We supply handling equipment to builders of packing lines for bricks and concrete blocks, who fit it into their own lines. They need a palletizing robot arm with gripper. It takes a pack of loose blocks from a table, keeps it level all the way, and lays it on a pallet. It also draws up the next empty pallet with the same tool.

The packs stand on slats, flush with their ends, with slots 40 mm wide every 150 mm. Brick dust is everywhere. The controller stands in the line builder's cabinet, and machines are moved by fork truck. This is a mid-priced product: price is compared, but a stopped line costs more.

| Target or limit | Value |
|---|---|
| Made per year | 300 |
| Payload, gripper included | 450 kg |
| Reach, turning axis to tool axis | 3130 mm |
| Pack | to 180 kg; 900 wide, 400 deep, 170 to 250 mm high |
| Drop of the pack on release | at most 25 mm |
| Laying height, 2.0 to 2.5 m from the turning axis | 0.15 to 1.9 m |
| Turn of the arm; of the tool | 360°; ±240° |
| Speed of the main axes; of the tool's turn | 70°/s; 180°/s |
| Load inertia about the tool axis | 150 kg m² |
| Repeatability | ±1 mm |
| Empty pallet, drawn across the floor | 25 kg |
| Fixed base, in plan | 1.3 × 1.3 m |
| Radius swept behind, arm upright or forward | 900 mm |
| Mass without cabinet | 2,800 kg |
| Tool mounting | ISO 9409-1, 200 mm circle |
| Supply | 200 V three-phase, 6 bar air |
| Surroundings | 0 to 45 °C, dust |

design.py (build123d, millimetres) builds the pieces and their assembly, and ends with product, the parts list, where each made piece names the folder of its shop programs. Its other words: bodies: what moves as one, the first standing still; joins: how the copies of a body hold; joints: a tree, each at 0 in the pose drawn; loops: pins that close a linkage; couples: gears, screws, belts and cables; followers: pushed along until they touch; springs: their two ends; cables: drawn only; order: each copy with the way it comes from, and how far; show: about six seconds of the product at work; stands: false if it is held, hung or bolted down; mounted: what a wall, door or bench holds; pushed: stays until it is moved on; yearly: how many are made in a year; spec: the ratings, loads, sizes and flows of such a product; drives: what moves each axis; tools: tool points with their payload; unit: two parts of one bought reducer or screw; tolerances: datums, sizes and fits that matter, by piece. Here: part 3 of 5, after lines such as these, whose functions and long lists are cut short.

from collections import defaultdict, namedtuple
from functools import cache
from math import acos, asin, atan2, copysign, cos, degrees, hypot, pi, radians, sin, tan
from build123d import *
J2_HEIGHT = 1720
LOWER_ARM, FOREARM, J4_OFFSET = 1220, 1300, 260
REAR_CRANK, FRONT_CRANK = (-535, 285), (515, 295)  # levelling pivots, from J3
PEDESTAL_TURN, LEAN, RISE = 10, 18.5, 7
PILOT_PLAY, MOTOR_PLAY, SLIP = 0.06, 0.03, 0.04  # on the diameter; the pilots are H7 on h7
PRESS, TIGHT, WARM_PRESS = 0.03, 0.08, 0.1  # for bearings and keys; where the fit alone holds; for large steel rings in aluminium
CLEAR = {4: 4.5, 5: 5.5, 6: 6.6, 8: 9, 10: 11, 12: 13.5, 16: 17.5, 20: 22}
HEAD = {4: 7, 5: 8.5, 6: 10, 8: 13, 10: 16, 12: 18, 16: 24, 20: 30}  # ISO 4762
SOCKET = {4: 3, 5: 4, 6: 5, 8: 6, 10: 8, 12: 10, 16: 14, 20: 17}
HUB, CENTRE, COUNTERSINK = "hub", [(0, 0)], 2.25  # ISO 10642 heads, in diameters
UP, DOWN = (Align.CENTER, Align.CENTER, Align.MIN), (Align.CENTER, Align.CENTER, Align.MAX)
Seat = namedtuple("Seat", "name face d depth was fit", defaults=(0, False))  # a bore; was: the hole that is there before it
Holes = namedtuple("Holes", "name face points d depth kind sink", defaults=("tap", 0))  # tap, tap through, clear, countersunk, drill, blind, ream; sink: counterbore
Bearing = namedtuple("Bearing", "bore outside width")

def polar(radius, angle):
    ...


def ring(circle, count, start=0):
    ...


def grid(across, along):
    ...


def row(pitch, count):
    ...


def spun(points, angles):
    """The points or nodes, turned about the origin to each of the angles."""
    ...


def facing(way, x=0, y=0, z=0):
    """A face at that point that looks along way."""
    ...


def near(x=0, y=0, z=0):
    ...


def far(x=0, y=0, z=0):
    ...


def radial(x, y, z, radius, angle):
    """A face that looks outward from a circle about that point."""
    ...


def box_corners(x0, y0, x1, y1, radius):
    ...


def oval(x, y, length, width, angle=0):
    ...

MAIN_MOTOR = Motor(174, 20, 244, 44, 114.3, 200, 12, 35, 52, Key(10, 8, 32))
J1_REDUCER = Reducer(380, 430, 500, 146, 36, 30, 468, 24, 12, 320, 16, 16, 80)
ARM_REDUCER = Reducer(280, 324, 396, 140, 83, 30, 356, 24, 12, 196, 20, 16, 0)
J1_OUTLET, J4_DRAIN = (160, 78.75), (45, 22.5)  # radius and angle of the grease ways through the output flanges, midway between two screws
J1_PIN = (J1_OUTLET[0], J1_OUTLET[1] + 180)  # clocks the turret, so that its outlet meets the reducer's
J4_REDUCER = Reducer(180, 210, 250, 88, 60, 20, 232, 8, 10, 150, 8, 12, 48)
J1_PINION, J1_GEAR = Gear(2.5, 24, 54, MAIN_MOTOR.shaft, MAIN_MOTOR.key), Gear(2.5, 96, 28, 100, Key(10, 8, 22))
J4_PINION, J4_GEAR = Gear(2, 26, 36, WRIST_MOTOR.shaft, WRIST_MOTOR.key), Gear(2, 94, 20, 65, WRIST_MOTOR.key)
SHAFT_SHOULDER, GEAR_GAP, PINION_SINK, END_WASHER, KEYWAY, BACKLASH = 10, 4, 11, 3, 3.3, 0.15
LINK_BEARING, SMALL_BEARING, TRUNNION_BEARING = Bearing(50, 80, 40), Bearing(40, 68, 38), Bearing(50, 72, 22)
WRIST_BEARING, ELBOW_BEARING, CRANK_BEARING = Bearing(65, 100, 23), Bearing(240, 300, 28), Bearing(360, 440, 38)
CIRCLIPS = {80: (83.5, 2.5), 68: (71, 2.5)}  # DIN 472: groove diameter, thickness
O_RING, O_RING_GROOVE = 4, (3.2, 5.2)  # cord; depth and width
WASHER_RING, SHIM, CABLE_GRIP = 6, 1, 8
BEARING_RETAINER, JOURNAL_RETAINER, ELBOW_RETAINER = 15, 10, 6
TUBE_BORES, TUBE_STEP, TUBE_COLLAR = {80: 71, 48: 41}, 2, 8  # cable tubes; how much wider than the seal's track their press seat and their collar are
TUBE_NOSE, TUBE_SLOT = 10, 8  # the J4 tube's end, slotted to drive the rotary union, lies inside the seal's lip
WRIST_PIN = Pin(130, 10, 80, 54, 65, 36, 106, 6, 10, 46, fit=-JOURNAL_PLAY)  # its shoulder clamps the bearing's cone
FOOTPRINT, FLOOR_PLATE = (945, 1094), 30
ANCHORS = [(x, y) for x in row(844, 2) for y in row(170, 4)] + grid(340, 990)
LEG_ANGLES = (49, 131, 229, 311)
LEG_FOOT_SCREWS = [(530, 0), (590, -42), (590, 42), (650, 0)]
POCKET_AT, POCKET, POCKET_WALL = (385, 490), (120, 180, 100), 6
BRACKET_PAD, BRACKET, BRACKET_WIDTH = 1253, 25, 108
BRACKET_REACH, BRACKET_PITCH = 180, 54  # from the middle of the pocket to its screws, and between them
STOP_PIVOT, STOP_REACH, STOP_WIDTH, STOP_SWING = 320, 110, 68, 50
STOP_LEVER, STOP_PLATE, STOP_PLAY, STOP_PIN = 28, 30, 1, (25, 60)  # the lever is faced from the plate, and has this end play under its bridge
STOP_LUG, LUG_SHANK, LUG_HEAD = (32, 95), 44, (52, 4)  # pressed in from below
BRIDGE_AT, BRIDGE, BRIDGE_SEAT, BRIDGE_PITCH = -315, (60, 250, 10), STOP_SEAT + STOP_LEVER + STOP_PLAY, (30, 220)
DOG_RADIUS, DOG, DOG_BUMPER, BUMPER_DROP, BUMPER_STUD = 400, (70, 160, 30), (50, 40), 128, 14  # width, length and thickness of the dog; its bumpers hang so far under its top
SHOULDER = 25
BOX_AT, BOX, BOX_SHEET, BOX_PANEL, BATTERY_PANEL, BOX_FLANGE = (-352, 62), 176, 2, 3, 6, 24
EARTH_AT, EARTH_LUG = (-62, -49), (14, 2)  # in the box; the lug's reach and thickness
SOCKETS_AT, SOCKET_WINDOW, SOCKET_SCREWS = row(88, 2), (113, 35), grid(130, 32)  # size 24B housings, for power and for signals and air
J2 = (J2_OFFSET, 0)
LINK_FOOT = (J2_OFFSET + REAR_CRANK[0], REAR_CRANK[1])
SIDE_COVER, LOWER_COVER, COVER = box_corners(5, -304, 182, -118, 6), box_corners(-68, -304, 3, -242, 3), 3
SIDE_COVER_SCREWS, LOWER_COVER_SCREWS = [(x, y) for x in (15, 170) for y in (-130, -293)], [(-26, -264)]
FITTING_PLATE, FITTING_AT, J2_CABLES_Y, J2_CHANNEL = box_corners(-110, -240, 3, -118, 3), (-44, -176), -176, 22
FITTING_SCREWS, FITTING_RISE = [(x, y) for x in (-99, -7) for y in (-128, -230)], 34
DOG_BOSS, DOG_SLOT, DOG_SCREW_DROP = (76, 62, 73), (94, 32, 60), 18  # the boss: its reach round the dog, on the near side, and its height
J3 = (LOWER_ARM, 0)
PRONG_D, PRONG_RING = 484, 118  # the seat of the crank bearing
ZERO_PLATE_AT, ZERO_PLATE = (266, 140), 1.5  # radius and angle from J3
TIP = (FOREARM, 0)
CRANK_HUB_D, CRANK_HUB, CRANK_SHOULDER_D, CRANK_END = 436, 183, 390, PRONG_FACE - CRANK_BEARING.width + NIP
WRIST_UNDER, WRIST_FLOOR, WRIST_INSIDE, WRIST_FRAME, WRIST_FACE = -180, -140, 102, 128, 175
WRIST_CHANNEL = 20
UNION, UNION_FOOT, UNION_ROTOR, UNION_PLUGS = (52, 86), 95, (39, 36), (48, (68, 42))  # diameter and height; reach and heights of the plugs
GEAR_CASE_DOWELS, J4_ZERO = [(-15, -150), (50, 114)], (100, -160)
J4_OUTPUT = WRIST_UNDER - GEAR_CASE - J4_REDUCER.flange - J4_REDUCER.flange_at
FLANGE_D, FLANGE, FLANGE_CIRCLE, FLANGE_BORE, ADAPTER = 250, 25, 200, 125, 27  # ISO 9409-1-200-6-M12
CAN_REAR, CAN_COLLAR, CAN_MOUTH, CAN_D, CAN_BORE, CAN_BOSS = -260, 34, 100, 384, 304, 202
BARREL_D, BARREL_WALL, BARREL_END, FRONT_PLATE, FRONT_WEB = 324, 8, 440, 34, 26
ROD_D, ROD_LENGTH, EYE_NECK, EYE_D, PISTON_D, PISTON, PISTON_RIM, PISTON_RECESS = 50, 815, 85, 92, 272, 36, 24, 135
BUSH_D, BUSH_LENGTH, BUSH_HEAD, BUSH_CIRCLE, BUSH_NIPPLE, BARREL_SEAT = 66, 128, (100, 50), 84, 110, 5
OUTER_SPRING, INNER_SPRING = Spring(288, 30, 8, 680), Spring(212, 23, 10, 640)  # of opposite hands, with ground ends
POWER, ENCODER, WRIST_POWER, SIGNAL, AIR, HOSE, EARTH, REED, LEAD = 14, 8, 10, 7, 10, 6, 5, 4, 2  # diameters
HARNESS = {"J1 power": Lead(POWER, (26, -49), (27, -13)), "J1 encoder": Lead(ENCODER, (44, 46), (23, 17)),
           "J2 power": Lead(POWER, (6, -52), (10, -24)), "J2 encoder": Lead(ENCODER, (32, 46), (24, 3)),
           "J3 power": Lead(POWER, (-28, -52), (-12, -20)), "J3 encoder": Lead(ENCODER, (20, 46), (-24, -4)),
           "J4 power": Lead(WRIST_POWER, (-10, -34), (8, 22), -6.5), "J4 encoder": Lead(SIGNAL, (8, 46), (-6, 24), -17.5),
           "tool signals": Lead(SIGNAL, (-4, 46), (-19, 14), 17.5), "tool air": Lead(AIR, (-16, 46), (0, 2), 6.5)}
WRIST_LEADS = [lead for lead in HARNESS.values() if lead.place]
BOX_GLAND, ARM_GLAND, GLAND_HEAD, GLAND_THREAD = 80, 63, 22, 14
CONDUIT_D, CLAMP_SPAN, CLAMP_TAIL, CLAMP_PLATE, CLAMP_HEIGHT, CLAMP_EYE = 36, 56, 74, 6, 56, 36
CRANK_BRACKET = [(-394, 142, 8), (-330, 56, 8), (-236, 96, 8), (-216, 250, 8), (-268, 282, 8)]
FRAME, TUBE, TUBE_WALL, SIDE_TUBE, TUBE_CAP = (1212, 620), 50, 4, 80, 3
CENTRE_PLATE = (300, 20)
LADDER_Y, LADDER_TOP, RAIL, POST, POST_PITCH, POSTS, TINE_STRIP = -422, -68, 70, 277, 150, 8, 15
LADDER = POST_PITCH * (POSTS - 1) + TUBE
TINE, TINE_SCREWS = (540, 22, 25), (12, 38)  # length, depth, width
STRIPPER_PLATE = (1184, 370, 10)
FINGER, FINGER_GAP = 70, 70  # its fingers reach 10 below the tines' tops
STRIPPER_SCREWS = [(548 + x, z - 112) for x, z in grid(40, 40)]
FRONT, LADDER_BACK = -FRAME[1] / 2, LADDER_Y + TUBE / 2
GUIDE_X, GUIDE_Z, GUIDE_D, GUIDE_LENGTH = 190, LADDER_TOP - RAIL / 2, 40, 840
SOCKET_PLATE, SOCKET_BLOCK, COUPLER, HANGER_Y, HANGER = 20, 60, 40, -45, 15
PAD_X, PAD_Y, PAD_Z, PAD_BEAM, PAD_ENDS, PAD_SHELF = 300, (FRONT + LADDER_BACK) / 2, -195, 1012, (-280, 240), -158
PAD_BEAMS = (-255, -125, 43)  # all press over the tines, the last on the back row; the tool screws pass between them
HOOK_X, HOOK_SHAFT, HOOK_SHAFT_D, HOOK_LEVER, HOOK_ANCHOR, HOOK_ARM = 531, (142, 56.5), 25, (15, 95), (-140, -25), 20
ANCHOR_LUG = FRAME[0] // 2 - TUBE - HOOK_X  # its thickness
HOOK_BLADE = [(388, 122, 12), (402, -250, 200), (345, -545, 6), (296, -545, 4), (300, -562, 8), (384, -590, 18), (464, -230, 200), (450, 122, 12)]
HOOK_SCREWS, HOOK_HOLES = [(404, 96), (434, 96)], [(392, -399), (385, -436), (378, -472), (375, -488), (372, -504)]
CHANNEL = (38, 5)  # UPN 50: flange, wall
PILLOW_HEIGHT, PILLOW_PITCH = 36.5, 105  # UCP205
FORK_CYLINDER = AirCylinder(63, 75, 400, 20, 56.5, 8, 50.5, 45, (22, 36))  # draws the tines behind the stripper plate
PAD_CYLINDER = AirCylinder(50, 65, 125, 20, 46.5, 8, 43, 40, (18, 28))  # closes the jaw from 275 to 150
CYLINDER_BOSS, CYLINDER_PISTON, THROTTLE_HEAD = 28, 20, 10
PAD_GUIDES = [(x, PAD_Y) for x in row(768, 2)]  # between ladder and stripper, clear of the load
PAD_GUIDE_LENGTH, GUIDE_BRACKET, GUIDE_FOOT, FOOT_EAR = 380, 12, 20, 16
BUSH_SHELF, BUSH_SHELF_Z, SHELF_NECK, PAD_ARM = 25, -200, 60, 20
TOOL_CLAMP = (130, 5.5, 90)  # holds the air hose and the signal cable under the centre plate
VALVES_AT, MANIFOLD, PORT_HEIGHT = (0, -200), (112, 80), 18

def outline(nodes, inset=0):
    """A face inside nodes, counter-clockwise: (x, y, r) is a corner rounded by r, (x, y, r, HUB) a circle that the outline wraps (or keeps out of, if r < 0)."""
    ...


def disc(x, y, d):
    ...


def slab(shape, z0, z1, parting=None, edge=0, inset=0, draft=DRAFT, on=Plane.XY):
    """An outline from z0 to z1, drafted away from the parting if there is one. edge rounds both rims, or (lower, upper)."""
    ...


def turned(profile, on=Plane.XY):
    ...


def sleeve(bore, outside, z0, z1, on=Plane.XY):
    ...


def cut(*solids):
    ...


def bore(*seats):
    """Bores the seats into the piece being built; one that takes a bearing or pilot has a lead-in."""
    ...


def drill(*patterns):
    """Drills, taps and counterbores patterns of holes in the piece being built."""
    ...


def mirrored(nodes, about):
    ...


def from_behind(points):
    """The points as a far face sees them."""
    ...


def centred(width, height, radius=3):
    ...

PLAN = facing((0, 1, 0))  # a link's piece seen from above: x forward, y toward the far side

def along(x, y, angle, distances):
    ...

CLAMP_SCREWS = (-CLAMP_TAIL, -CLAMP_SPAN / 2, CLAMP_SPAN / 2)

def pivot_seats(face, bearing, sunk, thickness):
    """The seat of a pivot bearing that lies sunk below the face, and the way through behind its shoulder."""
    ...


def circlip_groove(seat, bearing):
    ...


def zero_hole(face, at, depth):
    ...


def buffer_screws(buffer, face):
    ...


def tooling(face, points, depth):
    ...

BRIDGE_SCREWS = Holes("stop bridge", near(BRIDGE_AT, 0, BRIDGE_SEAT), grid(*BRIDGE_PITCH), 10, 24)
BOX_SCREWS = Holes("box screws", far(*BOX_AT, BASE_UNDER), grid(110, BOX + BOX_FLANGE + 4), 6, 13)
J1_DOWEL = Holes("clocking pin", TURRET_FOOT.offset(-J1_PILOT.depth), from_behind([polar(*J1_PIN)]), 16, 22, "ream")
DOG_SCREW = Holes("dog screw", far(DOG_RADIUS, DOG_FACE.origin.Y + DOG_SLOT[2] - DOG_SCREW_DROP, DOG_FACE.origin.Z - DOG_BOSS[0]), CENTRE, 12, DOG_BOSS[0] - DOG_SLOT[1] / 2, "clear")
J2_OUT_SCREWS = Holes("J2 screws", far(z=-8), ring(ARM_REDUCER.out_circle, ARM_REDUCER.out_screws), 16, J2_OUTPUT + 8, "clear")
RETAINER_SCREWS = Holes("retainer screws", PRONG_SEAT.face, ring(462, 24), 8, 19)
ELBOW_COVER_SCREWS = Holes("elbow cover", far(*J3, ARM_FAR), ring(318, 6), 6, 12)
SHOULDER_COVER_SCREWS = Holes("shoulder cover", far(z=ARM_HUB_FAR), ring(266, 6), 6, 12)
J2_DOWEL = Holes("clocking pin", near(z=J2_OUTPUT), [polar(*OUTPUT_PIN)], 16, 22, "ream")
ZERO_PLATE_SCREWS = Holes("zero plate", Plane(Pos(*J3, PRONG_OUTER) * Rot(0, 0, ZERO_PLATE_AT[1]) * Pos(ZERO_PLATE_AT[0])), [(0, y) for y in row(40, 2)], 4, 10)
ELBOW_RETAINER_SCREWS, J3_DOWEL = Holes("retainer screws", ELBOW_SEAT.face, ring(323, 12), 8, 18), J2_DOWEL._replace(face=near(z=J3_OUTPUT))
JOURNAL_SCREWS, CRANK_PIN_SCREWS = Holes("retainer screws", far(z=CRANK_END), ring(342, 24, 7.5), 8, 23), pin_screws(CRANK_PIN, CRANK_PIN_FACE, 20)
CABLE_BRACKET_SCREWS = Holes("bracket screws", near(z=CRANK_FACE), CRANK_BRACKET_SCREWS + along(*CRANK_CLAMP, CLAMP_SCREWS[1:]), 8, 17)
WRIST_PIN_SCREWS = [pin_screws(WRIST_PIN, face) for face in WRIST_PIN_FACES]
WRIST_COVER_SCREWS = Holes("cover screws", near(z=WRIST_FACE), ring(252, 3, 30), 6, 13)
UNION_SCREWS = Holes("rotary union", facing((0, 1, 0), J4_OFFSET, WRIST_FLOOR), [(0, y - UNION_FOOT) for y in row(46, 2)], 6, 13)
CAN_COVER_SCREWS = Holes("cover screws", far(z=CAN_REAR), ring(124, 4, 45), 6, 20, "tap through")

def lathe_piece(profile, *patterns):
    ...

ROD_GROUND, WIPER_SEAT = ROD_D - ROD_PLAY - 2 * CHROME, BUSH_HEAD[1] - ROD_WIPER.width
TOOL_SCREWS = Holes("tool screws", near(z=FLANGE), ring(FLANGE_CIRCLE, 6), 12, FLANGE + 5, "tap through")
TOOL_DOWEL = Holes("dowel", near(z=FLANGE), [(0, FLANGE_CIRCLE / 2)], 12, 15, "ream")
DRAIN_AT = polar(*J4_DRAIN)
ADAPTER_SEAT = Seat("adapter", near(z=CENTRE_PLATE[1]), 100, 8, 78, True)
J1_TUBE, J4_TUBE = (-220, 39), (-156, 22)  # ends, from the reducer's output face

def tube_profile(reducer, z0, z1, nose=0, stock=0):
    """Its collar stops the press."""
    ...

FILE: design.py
def make_j4_cable_tube():
    with BuildPart() as tube:
        add(turned(tube_profile(J4_REDUCER, *J4_TUBE, TUBE_NOSE)))
        with Locations((0, 0, J4_TUBE[0])):
            Box(J4_REDUCER.bore, TUBE_SLOT, TUBE_SLOT, align=UP, mode=Mode.SUBTRACT)
    return tube.part


EYE_OUTLINE = [(0, 0, EYE_D / 2, HUB), (-EYE_NECK, ROD_D / 2, 3), (-EYE_NECK, -ROD_D / 2, 3)]
EYE_SEATS = pivot_seats(near(z=ROD_D / 2), SMALL_BEARING, (ROD_D - SMALL_BEARING.width) / 2, ROD_D)

EYE_THREAD = Holes("stud", facing((-1, 0, 0), -EYE_NECK), [(0, 0)], 24, 34)
ROD_THREADS = [Holes("stud", near(z=ROD_LENGTH), [(0, 0)], 24, 42), Holes("piston screw", far(), [(0, 0)], 20, 38)]


def make_balancer_eye():
    with BuildPart() as eye:
        extrude(outline(EYE_OUTLINE), ROD_D / 2, both=True)
        bore(*EYE_SEATS)
        cut(circlip_groove(EYE_SEATS[0], SMALL_BEARING))
        drill(EYE_THREAD)
    return eye.part


# ================================================================ sawn pieces, along Z
def round_bar(d, z0, z1, bore_d=0, patterns=()):
    with BuildPart() as bar:
        with BuildSketch(near(z=z0)):
            Circle(d / 2)
            if bore_d:
                Circle(bore_d / 2, mode=Mode.SUBTRACT)
        extrude(amount=z1 - z0)
        drill(*patterns)
    return bar.part


def box_tube(width, height, length, wall=TUBE_WALL):
    with BuildPart() as tube:
        with BuildSketch():
            RectangleRounded(width, height, 2 * wall)
            RectangleRounded(width - 2 * wall, height - 2 * wall, wall, mode=Mode.SUBTRACT)
        extrude(amount=length / 2, both=True)
    return tube.part


GUIDE_THREADS = [Holes("end thread", face, CENTRE, 16, 28) for face in (far(), near(z=PAD_GUIDE_LENGTH))]


def make_balancer_rod():
    return round_bar(ROD_GROUND, 0, ROD_LENGTH, patterns=ROD_THREADS)


def coil(spring, ends):
    return round_bar(spring.outside, 0, ends[1] - ends[0], spring.outside - 2 * spring.wire)


def make_outer_spring():
    return coil(OUTER_SPRING, SPRING_ENDS[0])


def make_inner_spring():
    return coil(INNER_SPRING, SPRING_ENDS[1])


def make_balancer_barrel():
    return round_bar(BARREL_D, CAN_MOUTH - BARREL_SEAT, BARREL_END + BARREL_SEAT, BARREL_D - 2 * BARREL_WALL)


def make_guide_shaft():
    return round_bar(GUIDE_D, 0, GUIDE_LENGTH)


def make_clamp_guide_shaft():
    return round_bar(GUIDE_D, 0, PAD_GUIDE_LENGTH, patterns=GUIDE_THREADS)


def make_hook_shaft():
    return round_bar(HOOK_SHAFT_D, -FRAME[0] / 2 - 12, FRAME[0] / 2 + 12)


def make_fork_pocket():
    return box_tube(POCKET[2], POCKET[1], POCKET[0], POCKET_WALL)


def make_frame_side():
    return box_tube(TUBE, SIDE_TUBE, FRAME[1] - 2 * TUBE_CAP)


def make_frame_beam():
    return box_tube(TUBE, TUBE, FRAME[0] - 2 * TUBE)


def make_ladder_top_rail():
    return box_tube(RAIL, TUBE, LADDER)


def make_ladder_bottom_rail():
    return box_tube(TUBE, TUBE, LADDER)


def make_ladder_post():
    return box_tube(TUBE, TUBE, POST)


def make_pad_beam():
    return box_tube(TUBE, TUBE, PAD_BEAM)


def make_pad_channel():
    with BuildPart() as channel:
        with BuildSketch():
            Rectangle(TUBE, CHANNEL[0], align=(Align.CENTER, Align.MIN))
            with Locations((0, CHANNEL[1])):
                Rectangle(TUBE - 2 * CHANNEL[1], CHANNEL[0], align=(Align.CENTER, Align.MIN), mode=Mode.SUBTRACT)
        extrude(amount=(PAD_ENDS[1] - PAD_ENDS[0]) / 2, both=True)
    return channel.part


# ================================================================ pieces cut from sheet and plate
Flat = namedtuple("Flat", "shape thickness holes windows drilled", defaults=((), (), ()))  # holes: (diameter, points), cut with the outline


def flat_blank(flat):
    with BuildSketch() as blank:
        add(flat.shape if isinstance(flat.shape, Face) else outline(flat.shape))
        for d, points in flat.holes:
            with Locations(*points):
                Circle(d / 2, mode=Mode.SUBTRACT)
        for window in flat.windows:
            add(outline(window), mode=Mode.SUBTRACT)
    return blank.face()


def plate_piece(flat):
    blank = flat_blank(flat)
    with BuildPart() as plate:
        extrude(blank, flat.thickness, dir=(0, 0, 1))
        drill(*flat.drilled)
    return plate.part


def through(thickness, points, d, kind="tap through"):
    return Holes("holes", near(z=thickness), points, d, thickness, kind)


def grip_half(x0, x1, channel, cables):
    """One of two rubber blocks that a cover holds shut round cables (diameter, place)."""
    return Flat(outline(box_corners(x0, -channel / 2, x1, 0, 1)).cut(*[disc(x, 0, d) for d, x in cables]).face(), CABLE_GRIP)


PANEL = [(BOX_SHEET - BOX / 2, BOX_SHEET - BOX, 3), (BOX / 2 - BOX_SHEET, BOX_SHEET - BOX, 3), (BOX / 2 - BOX_SHEET, -1, 1), (BOX_SHEET - BOX / 2, -1, 1)]
BATTERY_AT, BATTERY_CASE, BATTERY_SCREWS = (0, -92), (76, 76, 70), grid(96, 60)
HARNESS_AT, ELBOW_CLAMP = (-36, -82), (-70, 0, 90)
FOOT_SCREWS = spun(LEG_FOOT_SCREWS, LEG_ANGLES)
GUIDES = [(x, GUIDE_Z) for x in (-GUIDE_X, GUIDE_X)]
BUSH_HOLES = Holes("screws", near(z=13), ring(78, 4, 45), 8, 13, "clear", 8.1)  # in the flange of a size 40 linear bush
GUIDE_BUSH_SCREWS = [(x + dx, z + dz) for x, z in GUIDES for dx, dz in BUSH_HOLES.points]
FOOT_BACK, SHELF_BACK = FRONT - PAD_Y, PAD_BEAMS[0] - TUBE / 2 - PAD_Y
FOOT_HALF = [(34, FOOT_BACK - FOOT_EAR, 4), (68, FOOT_BACK - FOOT_EAR, 2), (68, FOOT_BACK, 2)]
SHELF_HALF = [(52, -38, 3), (52, 38, 3), (SHELF_NECK / 2, 38, 3), (SHELF_NECK / 2, SHELF_BACK, 3)]
GUIDE_FOOT_HOLES = Holes("screws", facing((0, -1, 0), 0, FOOT_BACK - FOOT_EAR, GUIDE_FOOT / 2), [(x, 0) for x in row(112, 2)], 8, FOOT_EAR, "clear")
HANGER_HALF = [(75, -55, 10), (75, -143, 5), (GUIDE_X + 45, -143, 8), (GUIDE_X + 45, -62, 8), (CENTRE_PLATE[0] / 2, -CENTRE_PLATE[1], 3)]
FORK_CYLINDER_SCREWS = [(x, GUIDE_Z + z) for x, z in grid(FORK_CYLINDER.pitch, FORK_CYLINDER.pitch)]
TINE_STRIP_SCREWS = [(x, y - TUBE / 2) for x in row(POST_PITCH, POSTS) for y in TINE_SCREWS]
VALVE_SCREWS = [(VALVES_AT[0] + x, VALVES_AT[1]) for x in row(130, 2)]
CENTRE_PLATE_TOOLING = tooling(ADAPTER_SEAT.face, grid(250, 240), CENTRE_PLATE[1])
HOOK_PIN = (HOOK_SHAFT[0] + HOOK_LEVER[0], HOOK_SHAFT[1] + HOOK_LEVER[1])
STRIPPER_HALF, STRIPPER_UNDER, STRIPPER_BACK = STRIPPER_PLATE[0] / 2, -TUBE - STRIPPER_PLATE[1], FRONT + STRIPPER_PLATE[2]
GUIDE_FOOT_SCREWS = [(x + dx, STRIPPER_UNDER - GUIDE_FOOT / 2) for x, _ in PAD_GUIDES for dx, _ in GUIDE_FOOT_HOLES.points]


def stripper_outline():
    """A comb whose fingers hang between the tines. Two of its gaps run on upward, and the top clamp's shelves travel in them."""
    *tines, _, last = row(POST_PITCH, POSTS)[POSTS // 2:]
    gaps, tip, half = [*[(x, STRIPPER_UNDER) for x in tines], (PAD_GUIDES[1][0], BUSH_SHELF_Z + BUSH_SHELF + 10)], STRIPPER_UNDER - FINGER, FINGER_GAP / 2
    side = [corner for x, top in gaps for corner in ((x - half, tip, 5), (x - half, top, 8), (x + half, top, 8), (x + half, tip, 5))]
    side += [(last - half, tip, 5), (last - half, STRIPPER_UNDER, 8), (STRIPPER_HALF, STRIPPER_UNDER, 3), (STRIPPER_HALF, -SIDE_TUBE, 2), (FRAME[0] / 2 - TUBE, -SIDE_TUBE, 2), (FRAME[0] / 2 - TUBE, -TUBE, 2)]
    return side + mirrored(side, 0)


FLATS = {
    "Floor plate": Flat(centred(*FOOTPRINT, 20), FLOOR_PLATE, (), [centred(440, 520, 80)], [through(FLOOR_PLATE, ANCHORS, 24, "drill")]),
    "Pocket bracket": Flat(box_corners(-BRACKET_WIDTH / 2, -BRACKET_REACH - 28, BRACKET_WIDTH / 2, 84, 6), BRACKET, drilled=[through(BRACKET, [(x, -BRACKET_REACH) for x in row(BRACKET_PITCH, 2)], 16, "clear")]),
    "Stop lever": Flat([(0, 0, STOP_WIDTH / 2, HUB), *[(STOP_REACH + STOP_WIDTH / 2, y, 6) for y in row(STOP_WIDTH, 2)]], STOP_LEVER),
    "Stop bridge": Flat(centred(*BRIDGE[:2], 15), BRIDGE[2], drilled=[through(BRIDGE[2], BRIDGE_SCREWS.points, 10, "clear"), through(BRIDGE[2], [(-STOP_PIVOT - BRIDGE_AT, 0)], STOP_PIN[0], "ream")]),
    "Stop dog": Flat([(-DOG[0] / 2, -DOG[1], 20), (DOG[0] / 2, -DOG[1], 20), (DOG[0] / 2, 0, 3), (-DOG[0] / 2, 0, 3)], DOG[2],
                     drilled=[through(DOG[2], [(0, -DOG_SCREW_DROP)], DOG_SCREW.d), through(DOG[2], [(0, -BUMPER_DROP)], 10)]),
    "Battery panel": Flat(PANEL, BATTERY_PANEL, (), [box_corners(-39, BATTERY_AT[1] - 39, 39, BATTERY_AT[1] + 39, 3)], [through(BATTERY_PANEL, [(x, BATTERY_AT[1] + y) for x, y in BATTERY_SCREWS], 6)]),
    "Connector panel": Flat(PANEL, BOX_PANEL, [(BOX_GLAND + 0.5, [HARNESS_AT])]),
    "Side cover": Flat(SIDE_COVER, COVER, [(7, SIDE_COVER_SCREWS)]),
    "Lower cover": Flat(LOWER_COVER, COVER, [(7, LOWER_COVER_SCREWS)]),
    "Fitting plate": Flat(FITTING_PLATE, COVER, [(7, FITTING_SCREWS), (40, [FITTING_AT])]),
    "Zero plate": Flat([(-11, -30, 2), (11, -30, 2), (11, 30, 2), (-11, 30, 2), (-11, 3, 0.5), (-5, 0, 0.5), (-11, -3, 0.5)], ZERO_PLATE, [(CLEAR[4], ZERO_PLATE_SCREWS.points)]),
    "Shoulder cover": Flat(disc(0, 0, 284), COVER, [(7, SHOULDER_COVER_SCREWS.points), (ARM_GLAND + 0.5, CENTRE)]),
    "Elbow cover": Flat(disc(0, 0, 338), COVER, [(7, ELBOW_COVER_SCREWS.points), (9, along(*ELBOW_CLAMP, CLAMP_SCREWS[1:]))]),
    "Wrist cover": Flat(disc(0, 0, 274), 6, [(7, WRIST_COVER_SCREWS.points)]),
    "Balancer cover": Flat(disc(0, 0, 150), 6, [(7, CAN_COVER_SCREWS.points)]),
    "Bearing retainer": Flat(disc(0, 0, PRONG_D + 2), BEARING_RETAINER, [(CRANK_BEARING.outside - 28, CENTRE)], (), [through(BEARING_RETAINER, RETAINER_SCREWS.points, 8, "countersunk")]),
    "Journal retainer": Flat(disc(0, 0, CRANK_SHOULDER_D), JOURNAL_RETAINER, [(316, CENTRE)], (), [through(JOURNAL_RETAINER, JOURNAL_SCREWS.points, 8, "countersunk")]),
    "Elbow retainer": Flat(disc(0, 0, 348), ELBOW_RETAINER, [(ELBOW_BEARING.outside - 16, CENTRE)], (), [through(ELBOW_RETAINER, ELBOW_RETAINER_SCREWS.points, 8, "countersunk")]),
    "Washer ring": Flat(disc(0, 0, 224), WASHER_RING, [(CLEAR[16], J2_OUT_SCREWS.points), (156, CENTRE)]),  # spreads the M16 heads' load on aluminium
    "Wrist shim": Flat(disc(0, 0, WRIST_PIN.flange_d), SHIM, [(CLEAR[10], WRIST_PIN_SCREWS[0].points), (WRIST_PIN.shoulder_d + 1, CENTRE)]),  # its thickness is picked to preload the bearings
    "J2 cable grip": grip_half(-17, 17, J2_CHANNEL, [(POWER, 7), (ENCODER, -8)]),
    "Wrist cable grip": grip_half(-26, 41, WRIST_CHANNEL, [(lead.d, lead.place) for lead in WRIST_LEADS]),
    "Clamp bar": Flat(box_corners(-CLAMP_TAIL - 16, -17, CLAMP_SPAN / 2 + 16, 17, 8), CLAMP_PLATE, [(9, [(x, 0) for x in CLAMP_SCREWS])]),
    "Clamp strap": Flat(oval(0, 0, CLAMP_SPAN + 36, 34), CLAMP_PLATE, [(9, [(x, 0) for x in CLAMP_SCREWS[1:]])]),
    "Cable bracket": Flat(CRANK_BRACKET, CLAMP_PLATE, [(9, CABLE_BRACKET_SCREWS.points)], [[(-352, 112, 3), (-332, 86, 3), (-306, 106, 3), (-326, 132, 3)]]),
    "Ladder plate": Flat(centred(140, 110), 4),
    "Pin retainer": Flat(disc(0, 0, 48), 6, [(13, CENTRE)]),
    "J1 pinion retainer": Flat(disc(0, 0, J1_PINION.bore + 7), END_WASHER, [(9, CENTRE)]),
    "J4 pinion retainer": Flat(disc(0, 0, J4_PINION.bore + 7), END_WASHER, [(9, CENTRE)]),
    "Centre plate": Flat(centred(CENTRE_PLATE[0], FRAME[1] - 2 * TUBE), CENTRE_PLATE[1], [(80, CENTRE)], (),
                         [through(CENTRE_PLATE[1], TOOL_SCREWS.points, 12, "clear"), through(CENTRE_PLATE[1], VALVE_SCREWS, 6), through(CENTRE_PLATE[1], along(*TOOL_CLAMP, CLAMP_SCREWS[1:]), 8), CENTRE_PLATE_TOOLING]),
    "Frame cap": Flat(centred(TUBE, SIDE_TUBE, 8), TUBE_CAP),
    "Top rail cap": Flat(centred(RAIL, TUBE, 8), TUBE_CAP),
    "Bottom rail cap": Flat(centred(TUBE, TUBE, 8), TUBE_CAP),
    "Stripper plate": Flat(stripper_outline(), STRIPPER_PLATE[2], [(GUIDE_D + 4, GUIDES), (FORK_CYLINDER.boss + 2, [(0, GUIDE_Z)])], (),
                           [through(STRIPPER_PLATE[2], GUIDE_BUSH_SCREWS + GUIDE_FOOT_SCREWS, 8), through(STRIPPER_PLATE[2], FORK_CYLINDER_SCREWS + STRIPPER_SCREWS + mirrored(STRIPPER_SCREWS, 0), 8, "clear")]),
    "Stripper bracket": Flat([(510, -144, 3), (586, -144, 3), (586, -SIDE_TUBE, 2), (FRAME[0] / 2 - TUBE, -SIDE_TUBE, 2), (FRAME[0] / 2 - TUBE, -TUBE, 2), (510, -TUBE, 2)], STRIPPER_PLATE[2],
                             drilled=[through(STRIPPER_PLATE[2], STRIPPER_SCREWS, 8, "clear")]),
    "Guide hanger": Flat(HANGER_HALF + mirrored(HANGER_HALF, 0), HANGER, [(GUIDE_D + 4, GUIDES)], (), [through(HANGER, GUIDE_BUSH_SCREWS, 8)]),
    "Guide bracket": Flat([(0, 0, 28, HUB), (40, FRONT - PAD_Y, 2), (-40, FRONT - PAD_Y, 2)], GUIDE_BRACKET, [(CLEAR[16], CENTRE)]),
    "Guide foot": Flat([(0, 0, 28, HUB), *FOOT_HALF, *mirrored(FOOT_HALF, 0)], GUIDE_FOOT, [(CLEAR[16], CENTRE)], (), [GUIDE_FOOT_HOLES]),
    "Bush shelf": Flat(SHELF_HALF + mirrored(SHELF_HALF, 0), BUSH_SHELF, [(GUIDE_D + 4, CENTRE)], (), [through(BUSH_SHELF, BUSH_HOLES.points, 8)]),
    "Cylinder shelf": Flat(box_corners(-42, -38, 42, FRONT - PAD_Y, 3), 10, [(PAD_CYLINDER.boss + 2, CENTRE), (10, grid(PAD_CYLINDER.pitch, PAD_CYLINDER.pitch))]),
    "Bearing pad": Flat(centred(40, 144), HOOK_SHAFT[1] - PILLOW_HEIGHT, drilled=[through(HOOK_SHAFT[1] - PILLOW_HEIGHT, [(0, y) for y in row(PILLOW_PITCH, 2)], 10)]),
    "Anchor lug": Flat([(HOOK_ANCHOR[0] - 45, 10 - SIDE_TUBE, 4), (HOOK_ANCHOR[0] + 17, 10 - SIDE_TUBE, 4), (*HOOK_ANCHOR, 17, HUB), (HOOK_ANCHOR[0] - 45, HOOK_ANCHOR[1] + 17, 4)], ANCHOR_LUG,
                       drilled=[through(ANCHOR_LUG, [HOOK_ANCHOR], 12)]),
    "Socket plate": Flat(centred(56, 52), SOCKET_PLATE, drilled=[through(SOCKET_PLATE, CENTRE, 16)]),
    "Socket block": Flat(centred(80, RAIL, 6), SOCKET_BLOCK),
    "Tine strip": Flat(centred(LADDER, TUBE), TINE_STRIP, drilled=[through(TINE_STRIP, TINE_STRIP_SCREWS, 10)]),
    "Tine": Flat([(0, -TINE[1], 2), (TINE[0] - 150, -TINE[1], 200), (TINE[0], -5, 2), (TINE[0], 0, 2), (0, 0, 2)], TINE[2],
                 drilled=[Holes("screws", facing((0, -1, 0), y=-TINE[1]), [(x, TINE[2] / 2) for x in TINE_SCREWS], 10, TINE[1], "clear")]),
    "Pad arm": Flat(box_corners(-18, -32, 44, 32, 3), PAD_ARM, drilled=[through(PAD_ARM, CENTRE, 12, "clear")]),
    "Grip pad": Flat(centred(PAD_BEAM - 12, 34), 10),
    "Hook arm": Flat([(*HOOK_SHAFT, 32, HUB), (452, 72, 10), (452, 120, 10), (187, 92, 20), (*HOOK_PIN, 20, HUB)], HOOK_ARM, [(HOOK_SHAFT_D + 0.4, [HOOK_SHAFT])], (),
                     [through(HOOK_ARM, HOOK_SCREWS, 10), through(HOOK_ARM, [HOOK_PIN], 12)]),
    "Pallet hook": Flat(HOOK_BLADE, 10, [(11, HOOK_SCREWS), (8, HOOK_HOLES)]),
}


def make_flat(name):
    """Any of the pieces in FLATS."""
    return plate_piece(FLATS[name])


FOOT_HOLES = Holes("leg screws", far(), FOOT_SCREWS, 16, FLOOR_PLATE, "countersunk")
LEVER_SEATS = [Seat("pivot", far(), STOP_PIN[0] + 0.1, STOP_LEVER, 0, True), Seat("lug head", far(STOP_REACH), LUG_HEAD[0] + 1, LUG_HEAD[1]),
               Seat("lug", far(STOP_REACH, 0, LUG_HEAD[1]), LUG_SHANK, STOP_LEVER - LUG_HEAD[1], 0, True)]
LEVER_HOLES = [Holes("side holes", facing((0, side, 0), 86, side * STOP_WIDTH / 2, STOP_LEVER / 2), [(x, 0) for x in row(30, 4)], 8, 4, "blind") for side in (-1, 1)]
SHAFT_SEAT = Seat("guide shaft", near(z=SOCKET_BLOCK), GUIDE_D - SLIP, SOCKET_BLOCK, 0, True)
CENTRE_PLATE_PINS = [through(CENTRE_PLATE[1], from_behind(TOOL_DOWEL.points), TOOL_DOWEL.d, "ream"), zero_hole(ADAPTER_SEAT.face, J4_ZERO, CENTRE_PLATE[1])]


def machined_flat(name, seats, patterns=()):
    with BuildPart() as plate:
        add(make_flat(name))
        bore(*seats)
        drill(*patterns)
    return plate.part


def make_floor_plate():
    return machined_flat("Floor plate", [], [FOOT_HOLES])


def make_stop_lever():
    return machined_flat("Stop lever", LEVER_SEATS, LEVER_HOLES)


def make_socket_block():
    return machined_flat("Socket block", [SHAFT_SEAT])


def make_centre_plate():
    return machined_flat("Centre plate", [ADAPTER_SEAT], CENTRE_PLATE_PINS)


BOX_HOLES = [Holes("screws", near(), BOX_SCREWS.points[1::2], 7, BOX_SHEET, "drill"), Holes("sockets", near(z=BOX_SHEET - BOX), [(x, y + SOCKETS_AT[1]) for x, y in SOCKET_SCREWS], CLEAR[4], BOX_SHEET, "drill")]
BOX_WINDOW = [(x, y + SOCKETS_AT[1], radius) for x, y, radius in centred(*SOCKET_WINDOW)]


def make_connector_box_half():
    half, lip = BOX / 2, BOX / 2 + BOX_FLANGE
    with BuildPart() as box:
        with BuildSketch(Plane.YZ) as section:
            Polygon((0, -BOX), (half, -BOX), (half, -BOX_SHEET), (lip, -BOX_SHEET), (lip, 0), (half - BOX_SHEET, 0), (half - BOX_SHEET, BOX_SHEET - BOX), (0, BOX_SHEET - BOX), align=None)
            for corners, radius in (([(half, -BOX), (half - BOX_SHEET, 0)], 2 * BOX_SHEET), ([(half, -BOX_SHEET), (half - BOX_SHEET, BOX_SHEET - BOX)], BOX_SHEET)):
                fillet([section.vertices().sort_by_distance((*corner, 0))[0] for corner in corners], radius)
        extrude(amount=half, both=True)
        cut(slab(BOX_WINDOW, -BOX, BOX_SHEET - BOX))
        drill(*BOX_HOLES)
    return box.part


# ================================================================ bought parts
@cache
def make_cap_screw(d, length):
    with BuildPart() as screw:
        add(turned([(0, -length), (d, -length, 0.6), (d, 0), (HEAD[d], 0), (HEAD[d], d, d / 10), (0, d)]))
        with BuildSketch(near(z=d)):
            RegularPolygon(SOCKET[d] / 2, 6, major_radius=False)
        extrude(amount=-0.55 * d, mode=Mode.SUBTRACT)
    return screw.part


def make_countersunk_screw(d, length):
    with BuildPart() as screw:
        add(turned([(0, -length), (d, -length, 0.8), (d, -0.62 * d), (2.24 * d, 0), (0, 0)]))
        with BuildSketch():
            RegularPolygon(5 * d / 16, 6, major_radius=False)
        extrude(amount=-0.44 * d, mode=Mode.SUBTRACT)
    return screw.part


def make_shoulder_screw(d, length, thread, tip, head_d, head):
    with BuildPart() as screw:
        add(turned([(0, -tip), (thread, -tip, 0.6), (thread, 0), (d - 0.05, 0), (d - 0.05, length + 0.2), (head_d, length + 0.2), (head_d, length + head, 1), (0, length + head)]))
        with BuildSketch(near(z=length + head)):
            RegularPolygon(d // 4, 6, major_radius=False)
        extrude(amount=-6, mode=Mode.SUBTRACT)
    return screw.part


def make_nut(d, flats, height):
    with BuildPart() as nut:
        with BuildSketch():
            RegularPolygon(flats / 2, 6, major_radius=False)
        extrude(amount=height)
        add(turned([(d, 0), (1.17 * flats, 0, height / 9), (1.17 * flats, height, height / 9), (d, height)]), mode=Mode.INTERSECT)
    return nut.part


def make_stud(d, length):
    return lathe_piece([(0, -length), (d, -length, 0.6), (d, 0), (0, 0)])


def make_set_screw():
    with BuildPart() as screw:
        add(make_stud(6, 6))
        with BuildSketch():
            RegularPolygon(1.5, 6, major_radius=False)
        extrude(amount=-3, mode=Mode.SUBTRACT)
    return screw.part


def make_diamond_pin(d, length):
    """Its head is relieved along x, so that it bears only across the line to the pilot."""
    with BuildPart() as pin:
        add(turned([(0, 0), (d - 0.1, 0), (d - 0.1, length / 2, 1), (0, length / 2)]))
        with BuildSketch():
            Polygon((0.4 * d, 0), (0, 0.7 * d), (-0.4 * d, 0), (0, -0.7 * d))
        extrude(amount=length / 2, mode=Mode.INTERSECT)
        add(turned([(0, -length / 2), (d, -length / 2, 1), (d, 0), (0, 0)]))
    return pin.part


def make_dowel(d, length):
    return lathe_piece([(0, 0), (d, 0, d / 10), (d, length, d / 10), (0, length)])


def make_grease_nipple():
    with BuildPart() as nipple:
        add(turned([(0, -8), (10, -8, 0.6), (10, 4), (5, 8), (6.5, 12), (4, 15), (0, 15)]))
        with BuildSketch():
            RegularPolygon(7, 6, major_radius=False)
        extrude(amount=5)
    return nipple.part


def make_port_plug(height):
    """A screw plug, or with a taller head a relief valve."""
    with BuildPart() as plug:
        add(turned([(0, -8), (10, -8, 0.6), (10, height, 1), (0, height)]))
        with BuildSketch():
            RegularPolygon(7, 6, major_radius=False)
        extrude(amount=5)
    return plug.part


def raceway(bearing):
    """Diameters of the inner ring's track and ribs, and the two sides of the track."""
    section = bearing.outside - bearing.bore
    return bearing.bore + 0.22 * section, bearing.bore + 0.44 * section, 0.2 * bearing.width, 0.8 * bearing.width


def make_inner_ring(bearing):
    track, rib, low, high = raceway(bearing)
    return lathe_piece([(bearing.bore, 0, 1), (rib, 0), (rib, low), (track, low), (track, high), (rib, high), (rib, bearing.width), (bearing.bore, bearing.width, 1)])


def make_outer_ring(bearing):
    """With its rollers and seals."""
    track, rib, low, high = (size + play for size, play in zip(raceway(bearing), (0.06, 1, 0.03, -0.03)))
    return lathe_piece([(rib, 0), (bearing.outside, 0, 0.6), (bearing.outside, bearing.width, 0.6), (rib, bearing.width), (rib, high), (track, high), (track, low), (rib, low)])


def make_crank_bearing_outer_ring():
    """With its grease groove and two holes to the rollers."""
    middle, outside = CRANK_BEARING.width / 2, CRANK_BEARING.outside
    with BuildPart() as outer:
        add(make_outer_ring(CRANK_BEARING))
        cut(sleeve(outside - 3, outside, middle - 2.5, middle + 2.5), sleeve(0, 3, -outside, outside, facing((0, 1, 0), z=middle)))
    return outer.part


def make_lip_seal(seal):
    lip = seal.bore - LIP_GRIP
    return lathe_piece([(seal.bore + 2, 0), (seal.outside, 0), (seal.outside, seal.width), (seal.outside - 4, seal.width), (seal.outside - 4, 2), (seal.bore + 5, 2), (seal.bore + 5, seal.width - 1), (lip, seal.width - 1), (lip, seal.width - 3)])


def make_circlip(size):
    groove, thickness = CIRCLIPS[size]
    with BuildPart() as clip:
        add(sleeve(size - 7, groove - 0.1, 0, thickness))
        with Locations((size / 2, 0)):
            Box(20, 14, 10, mode=Mode.SUBTRACT)
    return clip.part


def o_ring_bore(reducer):
    return round(reducer.body_d - 2 * O_RING_GROOVE[0], 1)


def make_o_ring(inside, cord):
    with BuildPart() as seal:
        Torus((inside + cord) / 2, cord / 2)
    return seal.part


def key_solid(key, shaft, middle, tight=PRESS):
    return slab(oval(0, 0, key.length, key.width - tight), 3 - key.height, 3, on=facing((1, 0, 0), shaft / 2, 0, middle))


def make_key(key):
    with BuildPart() as piece:
        add(key_solid(key, 0, 0, 0))
    return piece.part


def octagon(side, radius=3):
    half, flat = side / 2, side * 0.21
    return [(x, y, radius) for x, y in spun([(half, -flat), (half, flat)], (0, 90, 180, 270))]


def key_middle(motor):
    return (SHAFT_SHOULDER + motor.shaft_length) / 2


def motor_bearing(motor):
    return Bearing(motor.shaft + 6, 2 * motor.shaft + 10, 14)


def brake_face(motor):
    return -0.76 * motor.length


def power_socket(motor):
    """Where the power and brake cable enters its angled plug, which points toward the flange."""
    return motor.side / 2 + 32, 0, 84 - motor.length


def encoder_socket(motor):
    return 0.29 * motor.side + 24, 0, 16 - motor.length - motor.cap


def make_motor_housing(motor):
    half, room = motor.side / 2, motor.side - 16
    x, _, z = power_socket(motor)
    with BuildPart() as housing:
        add(slab(centred(motor.side, motor.side, 12), -motor.flange, 0))
        add(slab(octagon(motor.side - 2), -motor.length, -motor.flange))
        add(turned([(0, 0), (motor.pilot, 0), (motor.pilot, 4, 0.5), (0, 4)]))
        add(slab(centred(52, 52, 6), -2, 12, on=facing((1, 0, 0), half, 0, z - 52)))
        add(sleeve(0, 38, 0, 50, facing((1, 0, 0), half, 0, z - 52)))
        add(turned([(0, -52), (34, -52), (34, -14), (26, -12), (26, 0), (0, 0)], near(x, 0, z)))
        seat, web = motor_bearing(motor).outside, brake_face(motor)
        cut(turned([(0, 4), (motor.shaft + 8, 4), (motor.shaft + 8, -6), (seat, -6), (seat, -20), (room, -20), (room, web + 14), (seat, web + 14), (seat, web), (room, web), (room, -motor.length), (0, -motor.length)]))
        with PolarLocations(motor.circle / 2, 4, 45):
            Hole(CLEAR[motor.screw] / 2, motor.flange)
        with Locations(near(z=-motor.flange)), PolarLocations(motor.circle / 2, 4, 45):
            Cylinder(HEAD[motor.screw] / 2 + 2, 3.2 * motor.flange, align=DOWN, mode=Mode.SUBTRACT)
    return housing.part


def air_gap(motor):
    return round(0.58 * motor.side)


def make_motor_stator(motor):
    """The laminated core with its winding heads."""
    gap, back, end = air_gap(motor) + 1.5, motor.side - 16, brake_face(motor) + 16
    return lathe_piece([(gap, -34), (gap + 6, -34), (gap + 6, -22, 3), (back - 14, -22, 3), (back - 14, -34), (back, -34), (back, end + 12), (back - 14, end + 12), (back - 14, end, 3), (gap + 6, end, 3), (gap + 6, end + 12), (gap, end + 12)])


def make_motor_rotor(motor):
    journal, end = motor_bearing(motor).bore - 0.06, brake_face(motor) + 28
    with BuildPart() as rotor:
        add(turned([(0, motor.shaft_length), (motor.shaft, motor.shaft_length, 1), (motor.shaft, SHAFT_SHOULDER), (journal, SHAFT_SHOULDER), (journal, -34), (air_gap(motor), -34),
                    (air_gap(motor), end), (journal, end), (journal, 4 - motor.length), (12, 4 - motor.length), (12, -24 - motor.length), (0, -24 - motor.length)]))
        cut(key_solid(motor.key, motor.shaft, key_middle(motor)))
        drill(Holes("end screw", near(z=motor.shaft_length), CENTRE, 8, 24, "drill"))
    return rotor.part


def make_motor_bearing(motor):
    bearing = motor_bearing(motor)
    return round_bar(bearing.outside, 0, bearing.width, bearing.bore)


def make_motor_brake(motor):
    """Coil body, armature, friction disc and back plate."""
    top, d, hole = brake_face(motor), motor.side - 30, motor.shaft + 8
    return lathe_piece([(hole, top), (d, top), (d, top - 26), (d - 16, top - 26), (d - 16, top - 32), (d, top - 32), (d, top - 38), (hole, top - 38)])

def make_motor_encoder(motor):
    return round_bar(0.45 * motor.side, 3 - motor.length - motor.cap, -motor.length - 8, 12.2)


def make_motor_cap(motor):
    x, _, z = encoder_socket(motor)
    with BuildPart() as cap:
        add(slab(octagon(motor.side), -motor.length - 10, -motor.length, edge=(2, 0)))
        add(slab(octagon(0.58 * motor.side, 8), -motor.length - motor.cap, -motor.length - 8, edge=(4, 0)))
        add(slab(centred(24, 44), -26, 0, on=facing((1, 0, 0), x, 0, z)))
        cut(sleeve(0, 0.5 * motor.side, 3 - motor.length - motor.cap, -motor.length))
        with Locations(near(z=-motor.length - 10)), PolarLocations(0.48 * motor.side, 4, 22.5):
            Cylinder(3.5, 2, align=DOWN)
    return cap.part


# Cycloidal reducers: the output face is z = 0; levels are shares of the length.
LEVELS = {"seal": (0.1, 0.17), "front bearing": (0.17, 0.27), "front disc": (0.29, 0.42), "rear disc": (0.44, 0.57), "rear bearing": (0.59, 0.69), "hold flange": (0.59, 0.83), "spur gears": (0.87, 0.98)}
ECCENTRIC, LIP_GRIP, CARRIER_SHOULDER, CROSS_WAY = 1.5, 2.5, 10, 4


def level(reducer, name):
    return [-round(share * reducer.length) for share in reversed(LEVELS[name])]


def race_bore(reducer):
    return round(0.4 * reducer.output_d + 0.6 * reducer.body_d)


def centre_bore(reducer):
    return reducer.bore or 50


def crank_circle(reducer):
    return (reducer.output_d + centre_bore(reducer)) / 2


def sun_d(reducer):
    return 1.25 * reducer.bore + 14 if reducer.bore else 28


def o_ring_level(reducer):
    return -(reducer.flange_at + reducer.flange + reducer.length) / 2


def make_reducer_case(reducer):
    top, seat, under = level(reducer, "seal")[1], -reducer.flange_at, -reducer.flange_at - reducer.flange
    pins, front, rear = reducer.output_d + 6, level(reducer, "front bearing")[0], level(reducer, "rear bearing")[1]
    with BuildPart() as case:
        add(turned([(race_bore(reducer), top), (reducer.body_d, top, 1), (reducer.body_d, seat), (reducer.flange_d, seat), (reducer.flange_d, under), (reducer.body_d, under), (reducer.body_d, -reducer.length, 1),
                    (race_bore(reducer), -reducer.length), (race_bore(reducer), rear), (pins, rear), (pins, front), (race_bore(reducer), front)]))
        cut(sleeve(o_ring_bore(reducer), reducer.body_d + 1, *(o_ring_level(reducer) + z for z in row(O_RING_GROOVE[1], 2))))
        drill(Holes("screws", near(z=seat), ring(reducer.circle, reducer.screws), reducer.screw, reducer.flange, "clear"))
    return case.part


def output_thread(reducer):
    return round(0.23 * reducer.length) + 1


def make_reducer_carrier(reducer):
    hold, front, rear = (level(reducer, name) for name in ("hold flange", "front bearing", "rear bearing"))
    hole, journal, outside = centre_bore(reducer) + TUBE_STEP * bool(reducer.bore), reducer.output_d - CARRIER_SHOULDER, reducer.output_d
    with BuildPart() as carrier:
        add(turned([(hole, 0), (outside, 0, 1), (outside, front[1] + SLIP), (journal, front[1] + SLIP), (journal, front[0]), (hole, front[0])]))
        add(turned([(hole, hold[1]), (journal, hold[1]), (journal, rear[0] - SLIP), (outside, rear[0] - SLIP), (outside, hold[0]), (hole, hold[0])]))
        add([sleeve(0, 0.2 * reducer.output_d, hold[1], -10, near(*at)) for at in ring(crank_circle(reducer), 3, 60)])
        cut(*[sleeve(0, 0.1 * reducer.output_d, hold[0], hold[1], near(*at)) for at in ring(crank_circle(reducer), 3)])
        drill(Holes("screws", near(), ring(reducer.out_circle, reducer.out_screws), reducer.out_screw, output_thread(reducer), "drill"))
        if reducer == ARM_REDUCER:
            drill(Holes("clocking pin", near(), from_behind(J2_DOWEL.points), J2_DOWEL.d, 20, "ream"))
        else:
            outlet = [polar(*J1_OUTLET) if reducer == J1_REDUCER else DRAIN_AT]
            drill(Holes("outlet", near(), outlet, 7, -front[0], "drill"), Holes("O-ring", near(), outlet, 14, 1.5, "drill"))
        if reducer == J1_REDUCER:  # a cross way vents the room between the upper bearing and the seal
            drill(Holes("cross way", radial(0, 0, front[1], outside / 2, J1_OUTLET[1]), CENTRE, CROSS_WAY, outside / 2 - J1_OUTLET[0], "drill"))
            drill(Holes("clocking pin", near(), [polar(*J1_PIN)], J1_DOWEL.d, 20, "ream"))
    return carrier.part


def make_reducer_bearing(reducer):
    low, high = level(reducer, "front bearing")
    return round_bar(race_bore(reducer), 0, high - low, reducer.output_d - CARRIER_SHOULDER + 0.06)


def make_reducer_seal(reducer):
    low, high = level(reducer, "seal")
    return make_lip_seal(Bearing(reducer.output_d, race_bore(reducer), high - low - (CROSS_WAY - 1) * (reducer == J1_REDUCER)))


def make_cycloid_disc(reducer):
    low, high = level(reducer, "front disc")
    with BuildPart() as wheel:
        add(sleeve(centre_bore(reducer) + 8, reducer.output_d + 2, 0, high - low))
        for start, d in ((0, 0.16 * reducer.output_d), (60, 0.2 * reducer.output_d + 4 * ECCENTRIC)):
            with PolarLocations(crank_circle(reducer) / 2, 3, start):
                Hole(d / 2)
    return wheel.part


def make_crankshaft(reducer):
    with BuildPart() as shaft:
        add(sleeve(0, 0.1 * reducer.output_d, level(reducer, "spur gears")[1], level(reducer, "front bearing")[0]))
        add(sleeve(0, crank_circle(reducer) - sun_d(reducer) - 1, *level(reducer, "spur gears")))
        for name, side in (("front disc", 1), ("rear disc", -1)):
            add(sleeve(0, 0.16 * reducer.output_d, *level(reducer, name), near(side * ECCENTRIC)))
    return shaft.part


INPUT_GEAR_END = 81  # from the motor's flange


def make_input_gear():
    motor = MAIN_MOTOR
    with BuildPart() as gear:
        add(turned([(motor.shaft, SHAFT_SHOULDER, 0.5), (52, SHAFT_SHOULDER), (52, motor.shaft_length + 6, 2), (sun_d(ARM_REDUCER), motor.shaft_length + 6), (sun_d(ARM_REDUCER), INPUT_GEAR_END, 1),
                    (9, INPUT_GEAR_END), (9, motor.shaft_length + 1), (motor.shaft, motor.shaft_length + 1)]))
        Box(motor.shaft / 2 + KEYWAY, motor.key.width, motor.shaft_length, align=(Align.MIN, Align.CENTER, Align.MIN), mode=Mode.SUBTRACT)
    return gear.part


def gear_shoulder(reducer):
    return -reducer.length - GEAR_GAP


def make_input_sleeve(reducer, gear, end):
    top, shoulder, seat, journal = level(reducer, "spur gears")[1], gear_shoulder(reducer), gear.bore + TIGHT, gear.bore + PRESS
    with BuildPart() as piece:
        add(turned([(reducer.bore + 4, top), (sun_d(reducer), top), (sun_d(reducer), shoulder), (seat, shoulder), (seat, shoulder - gear.width), (journal, shoulder - gear.width),
                    (journal, end, 1), (reducer.bore + 4, end)]))
        cut(key_solid(gear.key, gear.bore, shoulder - gear.width / 2))
    return piece.part


def make_buffer(buffer):
    with BuildPart() as pad:
        add(slab(centred(buffer.length, buffer.width, 5), 0, buffer.height, edge=(0, 2)))
        drill(buffer_screws(buffer, near(z=buffer.height))._replace(depth=buffer.height, kind="clear", sink=buffer.height - buffer.plate))
    return pad.part


def make_dog_bumper():
    return lathe_piece([(0, -BUMPER_STUD), (10, -BUMPER_STUD, 0.6), (10, 0), (DOG_BUMPER[0], 0), (*DOG_BUMPER, 1), (0, DOG_BUMPER[1])])


def make_gland(size, cables):
    """Its insert is slit to each cable (diameter, x, y), and its cap squeezes it onto them."""
    with BuildPart() as gland:
        add(turned([(0, -GLAND_THREAD), (size, -GLAND_THREAD, 1), (size, 0), (size + 12, 0), (size + 12, GLAND_HEAD, 4), (0, GLAND_HEAD)]))
        for d, *at in cables:
            with Locations(tuple(at)):
                Hole(d / 2)
    return gland.part


def make_box_gland():
    return make_gland(BOX_GLAND, [(lead.d, lead.lane[1], -lead.lane[0]) for lead in HARNESS.values()])


def make_arm_gland():
    return make_gland(ARM_GLAND, [(lead.d, 0, lead.place) for lead in WRIST_LEADS])


def make_gland_nut(size):
    return make_nut(size, size + 10, 8)


def split_clamp(bores):
    with BuildPart() as clamp:
        extrude(outline(oval(0, 0, CLAMP_SPAN + 26, 26)), CLAMP_HEIGHT)
        cut(*[sleeve(0, d, -20, 20, facing((0, 1, 0), x, 0, CLAMP_EYE)) for d, x in bores])
        with GridLocations(CLAMP_SPAN, 0, 2, 1):
            Hole(4.5)
    return clamp.part


def make_conduit_clamp():
    return split_clamp([(CONDUIT_D + 0.5, 0)])


def make_harness_clamp():
    return split_clamp([(lead.d, lead.place) for lead in WRIST_LEADS])


def make_elbow_fitting():
    """Snaps into a 40 hole; the conduit leaves along X."""
    with BuildPart() as fitting:
        add(turned([(0, -10), (39, -10), (41, -COVER), (40, -COVER), (40, 0), (0, 0)]))
        add(slab(box_corners(-28, -25, 46, 25, 14), 0, FITTING_RISE + 24, edge=(0, 12)))
        cut(sleeve(0, 34, -10, FITTING_RISE), sleeve(0, CONDUIT_D + 1, -18, 46, facing((1, 0, 0), z=FITTING_RISE)))
    return fitting.part


def make_panel_socket():
    length, width = SOCKET_WINDOW
    with BuildPart() as socket:
        add(slab(centred(140, 43), 0, 4))
        add(slab(centred(120, 43), 0, 28))
        add(slab(centred(length - 1, width - 1), -14, 0))
        cut(slab(centred(length, width), 12, 28))
        with Locations((length / 2 - 2, 0, 12)):
            Box(6, 4, 16, align=UP)  # key
        drill(through(4, SOCKET_SCREWS, 4, "clear"))
    return socket.part


def make_union_housing():
    """It stands over the J4 axis on an arm, with its socket and its air coupling toward the near side."""
    (d, height), (reach, levels) = UNION, UNION_PLUGS
    with BuildPart() as housing:
        add(slab(box_corners(-22, -UNION_FOOT - 30, 22, 0, 3), 0, 6))
        add(turned([(0, 0), (d, 0), (d, height, 2), (0, height)]))
        add([sleeve(0, 18, 0, reach, facing((0, -1, 0), z=z)) for z in levels])
        cut(turned([(0, 0), (24.06, 0), (24.06, 8), (36, 8), (36, height - 8), (0, height - 8)]))
        drill(through(6, UNION_SCREWS.points, 6, "clear"))
    return housing.part


def make_union_rotor():
    """Its spigot hangs loosely in the J4 tube, whose slot takes its cross pin along."""
    d, length = UNION_ROTOR
    with BuildPart() as rotor:
        add(turned([(0, -length), (d, -length, 2), (d, -1), (24, -1), (24, 8.03), (35, 8.03), (35, UNION[1] - 8.03), (0, UNION[1] - 8.03)]))
        add(sleeve(0, TUBE_SLOT - 0.1, -J4_REDUCER.bore / 2, J4_REDUCER.bore / 2, facing((1, 0, 0), z=J4_OUTPUT - J4_TUBE[0] - WRIST_FLOOR - 3)))
    return rotor.part


def make_earth_lug():
    reach, thickness = EARTH_LUG
    with BuildPart() as lug:
        extrude(outline([(0, 0, 6, HUB), (reach, 0, 4.5, HUB)]), thickness)
        add(sleeve(0, 8, 0, 14, near(reach)))
        Hole(3.2)
    return lug.part


def make_battery_case():
    with BuildPart() as case:
        add(slab(centred(*BATTERY_CASE[:2], 6), -BATTERY_CASE[2], 20, edge=(0, 4)))
        add(slab(centred(112, 96, 8), 0, 6))
        drill(through(6, BATTERY_SCREWS, 6, "clear"))
    return case.part


def cylinder_length(cylinder):
    return cylinder.stroke + CYLINDER_PISTON + 2 * cylinder.cap


def air_port(cylinder, rear):
    """The middle of a throttle fitting's head."""
    return cylinder.side / 2 + cylinder.throttle[1] - THROTTLE_HEAD, 0, cylinder.cap / 2 - cylinder_length(cylinder) if rear else -cylinder.cap / 2


def pivot_eye(z):
    return sleeve(16, 34, -SHOULDER / 2, SHOULDER / 2, facing((1, 0, 0), z=z))


def make_cylinder_barrel(cylinder):
    """Its front face is z = 0, and the rod leaves toward +z. Without a screw pattern it has an eye behind."""
    length = cylinder_length(cylinder)
    with BuildPart() as barrel:
        add(slab(octagon(cylinder.side - 2, 8), -length, 0))
        for z in (-length, -cylinder.cap):
            add(slab(centred(cylinder.side, cylinder.side, 6), z, z + cylinder.cap))
        add([sleeve(0, cylinder.throttle[0], THROTTLE_HEAD - cylinder.throttle[1] - 1, THROTTLE_HEAD, facing((1, 0, 0), *air_port(cylinder, rear))) for rear in (0, 1)])
        add(sleeve(0, cylinder.boss, 0, CYLINDER_BOSS))
        cut(sleeve(0, cylinder.bore, cylinder.cap - length, -cylinder.cap), sleeve(0, cylinder.rod + 0.1, -cylinder.cap, CYLINDER_BOSS))
        if cylinder.pitch:
            drill(Holes("screws", near(), grid(cylinder.pitch, cylinder.pitch), cylinder.screw, 18, "drill"))
        else:
            add([sleeve(0, 22, -length - 14, -length), pivot_eye(-length - 25)])
    return barrel.part


def make_cylinder_rod(cylinder, reach, end):
    """reach: from the barrel's face to the rod's shoulder or eye."""
    back = -cylinder.cap - CYLINDER_PISTON - cylinder.stroke * (end != "eye")
    with BuildPart() as rod:
        add(sleeve(0, cylinder.bore - 0.1, back, back + CYLINDER_PISTON))
        add(sleeve(0, cylinder.rod, back, reach - 11 * (end == "eye")))
        if end == "eye":
            add(pivot_eye(reach))
        elif end == "stud":
            add(sleeve(0, 16, reach, reach + 18))
        else:
            cut(sleeve(0, 12, reach - 20, reach))
    return rod.part


def make_rod_coupler():
    return lathe_piece([(16, 0), (41, 0, 2), (41, COUPLER, 2), (16, COUPLER), (16, COUPLER + 18, 1), (0, COUPLER + 18), (0, 22), (16, 22)])


def make_linear_bush():
    with BuildPart() as bush:
        add(slab(centred(75, 75, 8), 0, BUSH_HOLES.depth))
        add(sleeve(0, 60, 0, 80))
        Hole(GUIDE_D / 2 + 0.02)
        drill(BUSH_HOLES)
    return bush.part


def make_pillow_block():
    with BuildPart() as block:
        add(slab([(-70, -PILLOW_HEIGHT, 2), (70, -PILLOW_HEIGHT, 2), (70, 15 - PILLOW_HEIGHT, 4), (38, 15 - PILLOW_HEIGHT, 4), (0, 0, 34, HUB), (-38, 15 - PILLOW_HEIGHT, 4), (-70, 15 - PILLOW_HEIGHT, 4)], -19, 19))
        Hole(19.05)
        drill(Holes("screws", PLAN.offset(15 - PILLOW_HEIGHT), [(x, 0) for x in row(PILLOW_PITCH, 2)], 12, 15, "drill"))
    return block.part


SET_SCREW = Holes("set screw", facing((0, 1, 0), y=19, z=22.5), CENTRE, 6, 8, "drill")


def make_pillow_insert():
    return round_bar(38, -17, 28, HOOK_SHAFT_D, [SET_SCREW])


def make_valve_island():
    with BuildPart() as island:
        add(slab(centred(146, 80), 0, 6))
        add(slab(centred(*MANIFOLD), 0, 26))
        for x in row(34, 3):
            add(slab(box_corners(x - 13, -38, x + 13, 38, 3), 26, 58))
        drill(through(6, [(x, 0) for x in row(130, 2)], 6, "clear"))
    return island.part


# ================================================================ where the links stand
def turn(angle):
    return Rot(0, 0, angle)


AT_PEDESTAL = turn(PEDESTAL_TURN)
AT_TURRET = Pos(0, 0, J2_HEIGHT) * Rot(90, 0, 0)
AT_ARM = AT_TURRET * Pos(*J2) * turn(90 + LEAN)
AT_CRANK = AT_ARM * Pos(*J3) * turn(-90 - LEAN)
AT_FOREARM = AT_CRANK * turn(RISE)
AT_WRIST = AT_FOREARM * Pos(*TIP) * turn(-RISE)
AT_REAR_LINK = AT_TURRET * Pos(*LINK_FOOT) * turn(90 + LEAN)
AT_FRONT_LINK = AT_CRANK * Pos(*FRONT_CRANK) * turn(RISE)
AT_J4 = AT_WRIST * facing((0, -1, 0), J4_OFFSET, J4_OUTPUT).location
AT_GRIPPER = Pos((AT_J4 * Pos(0, 0, FLANGE + ADAPTER)).position)
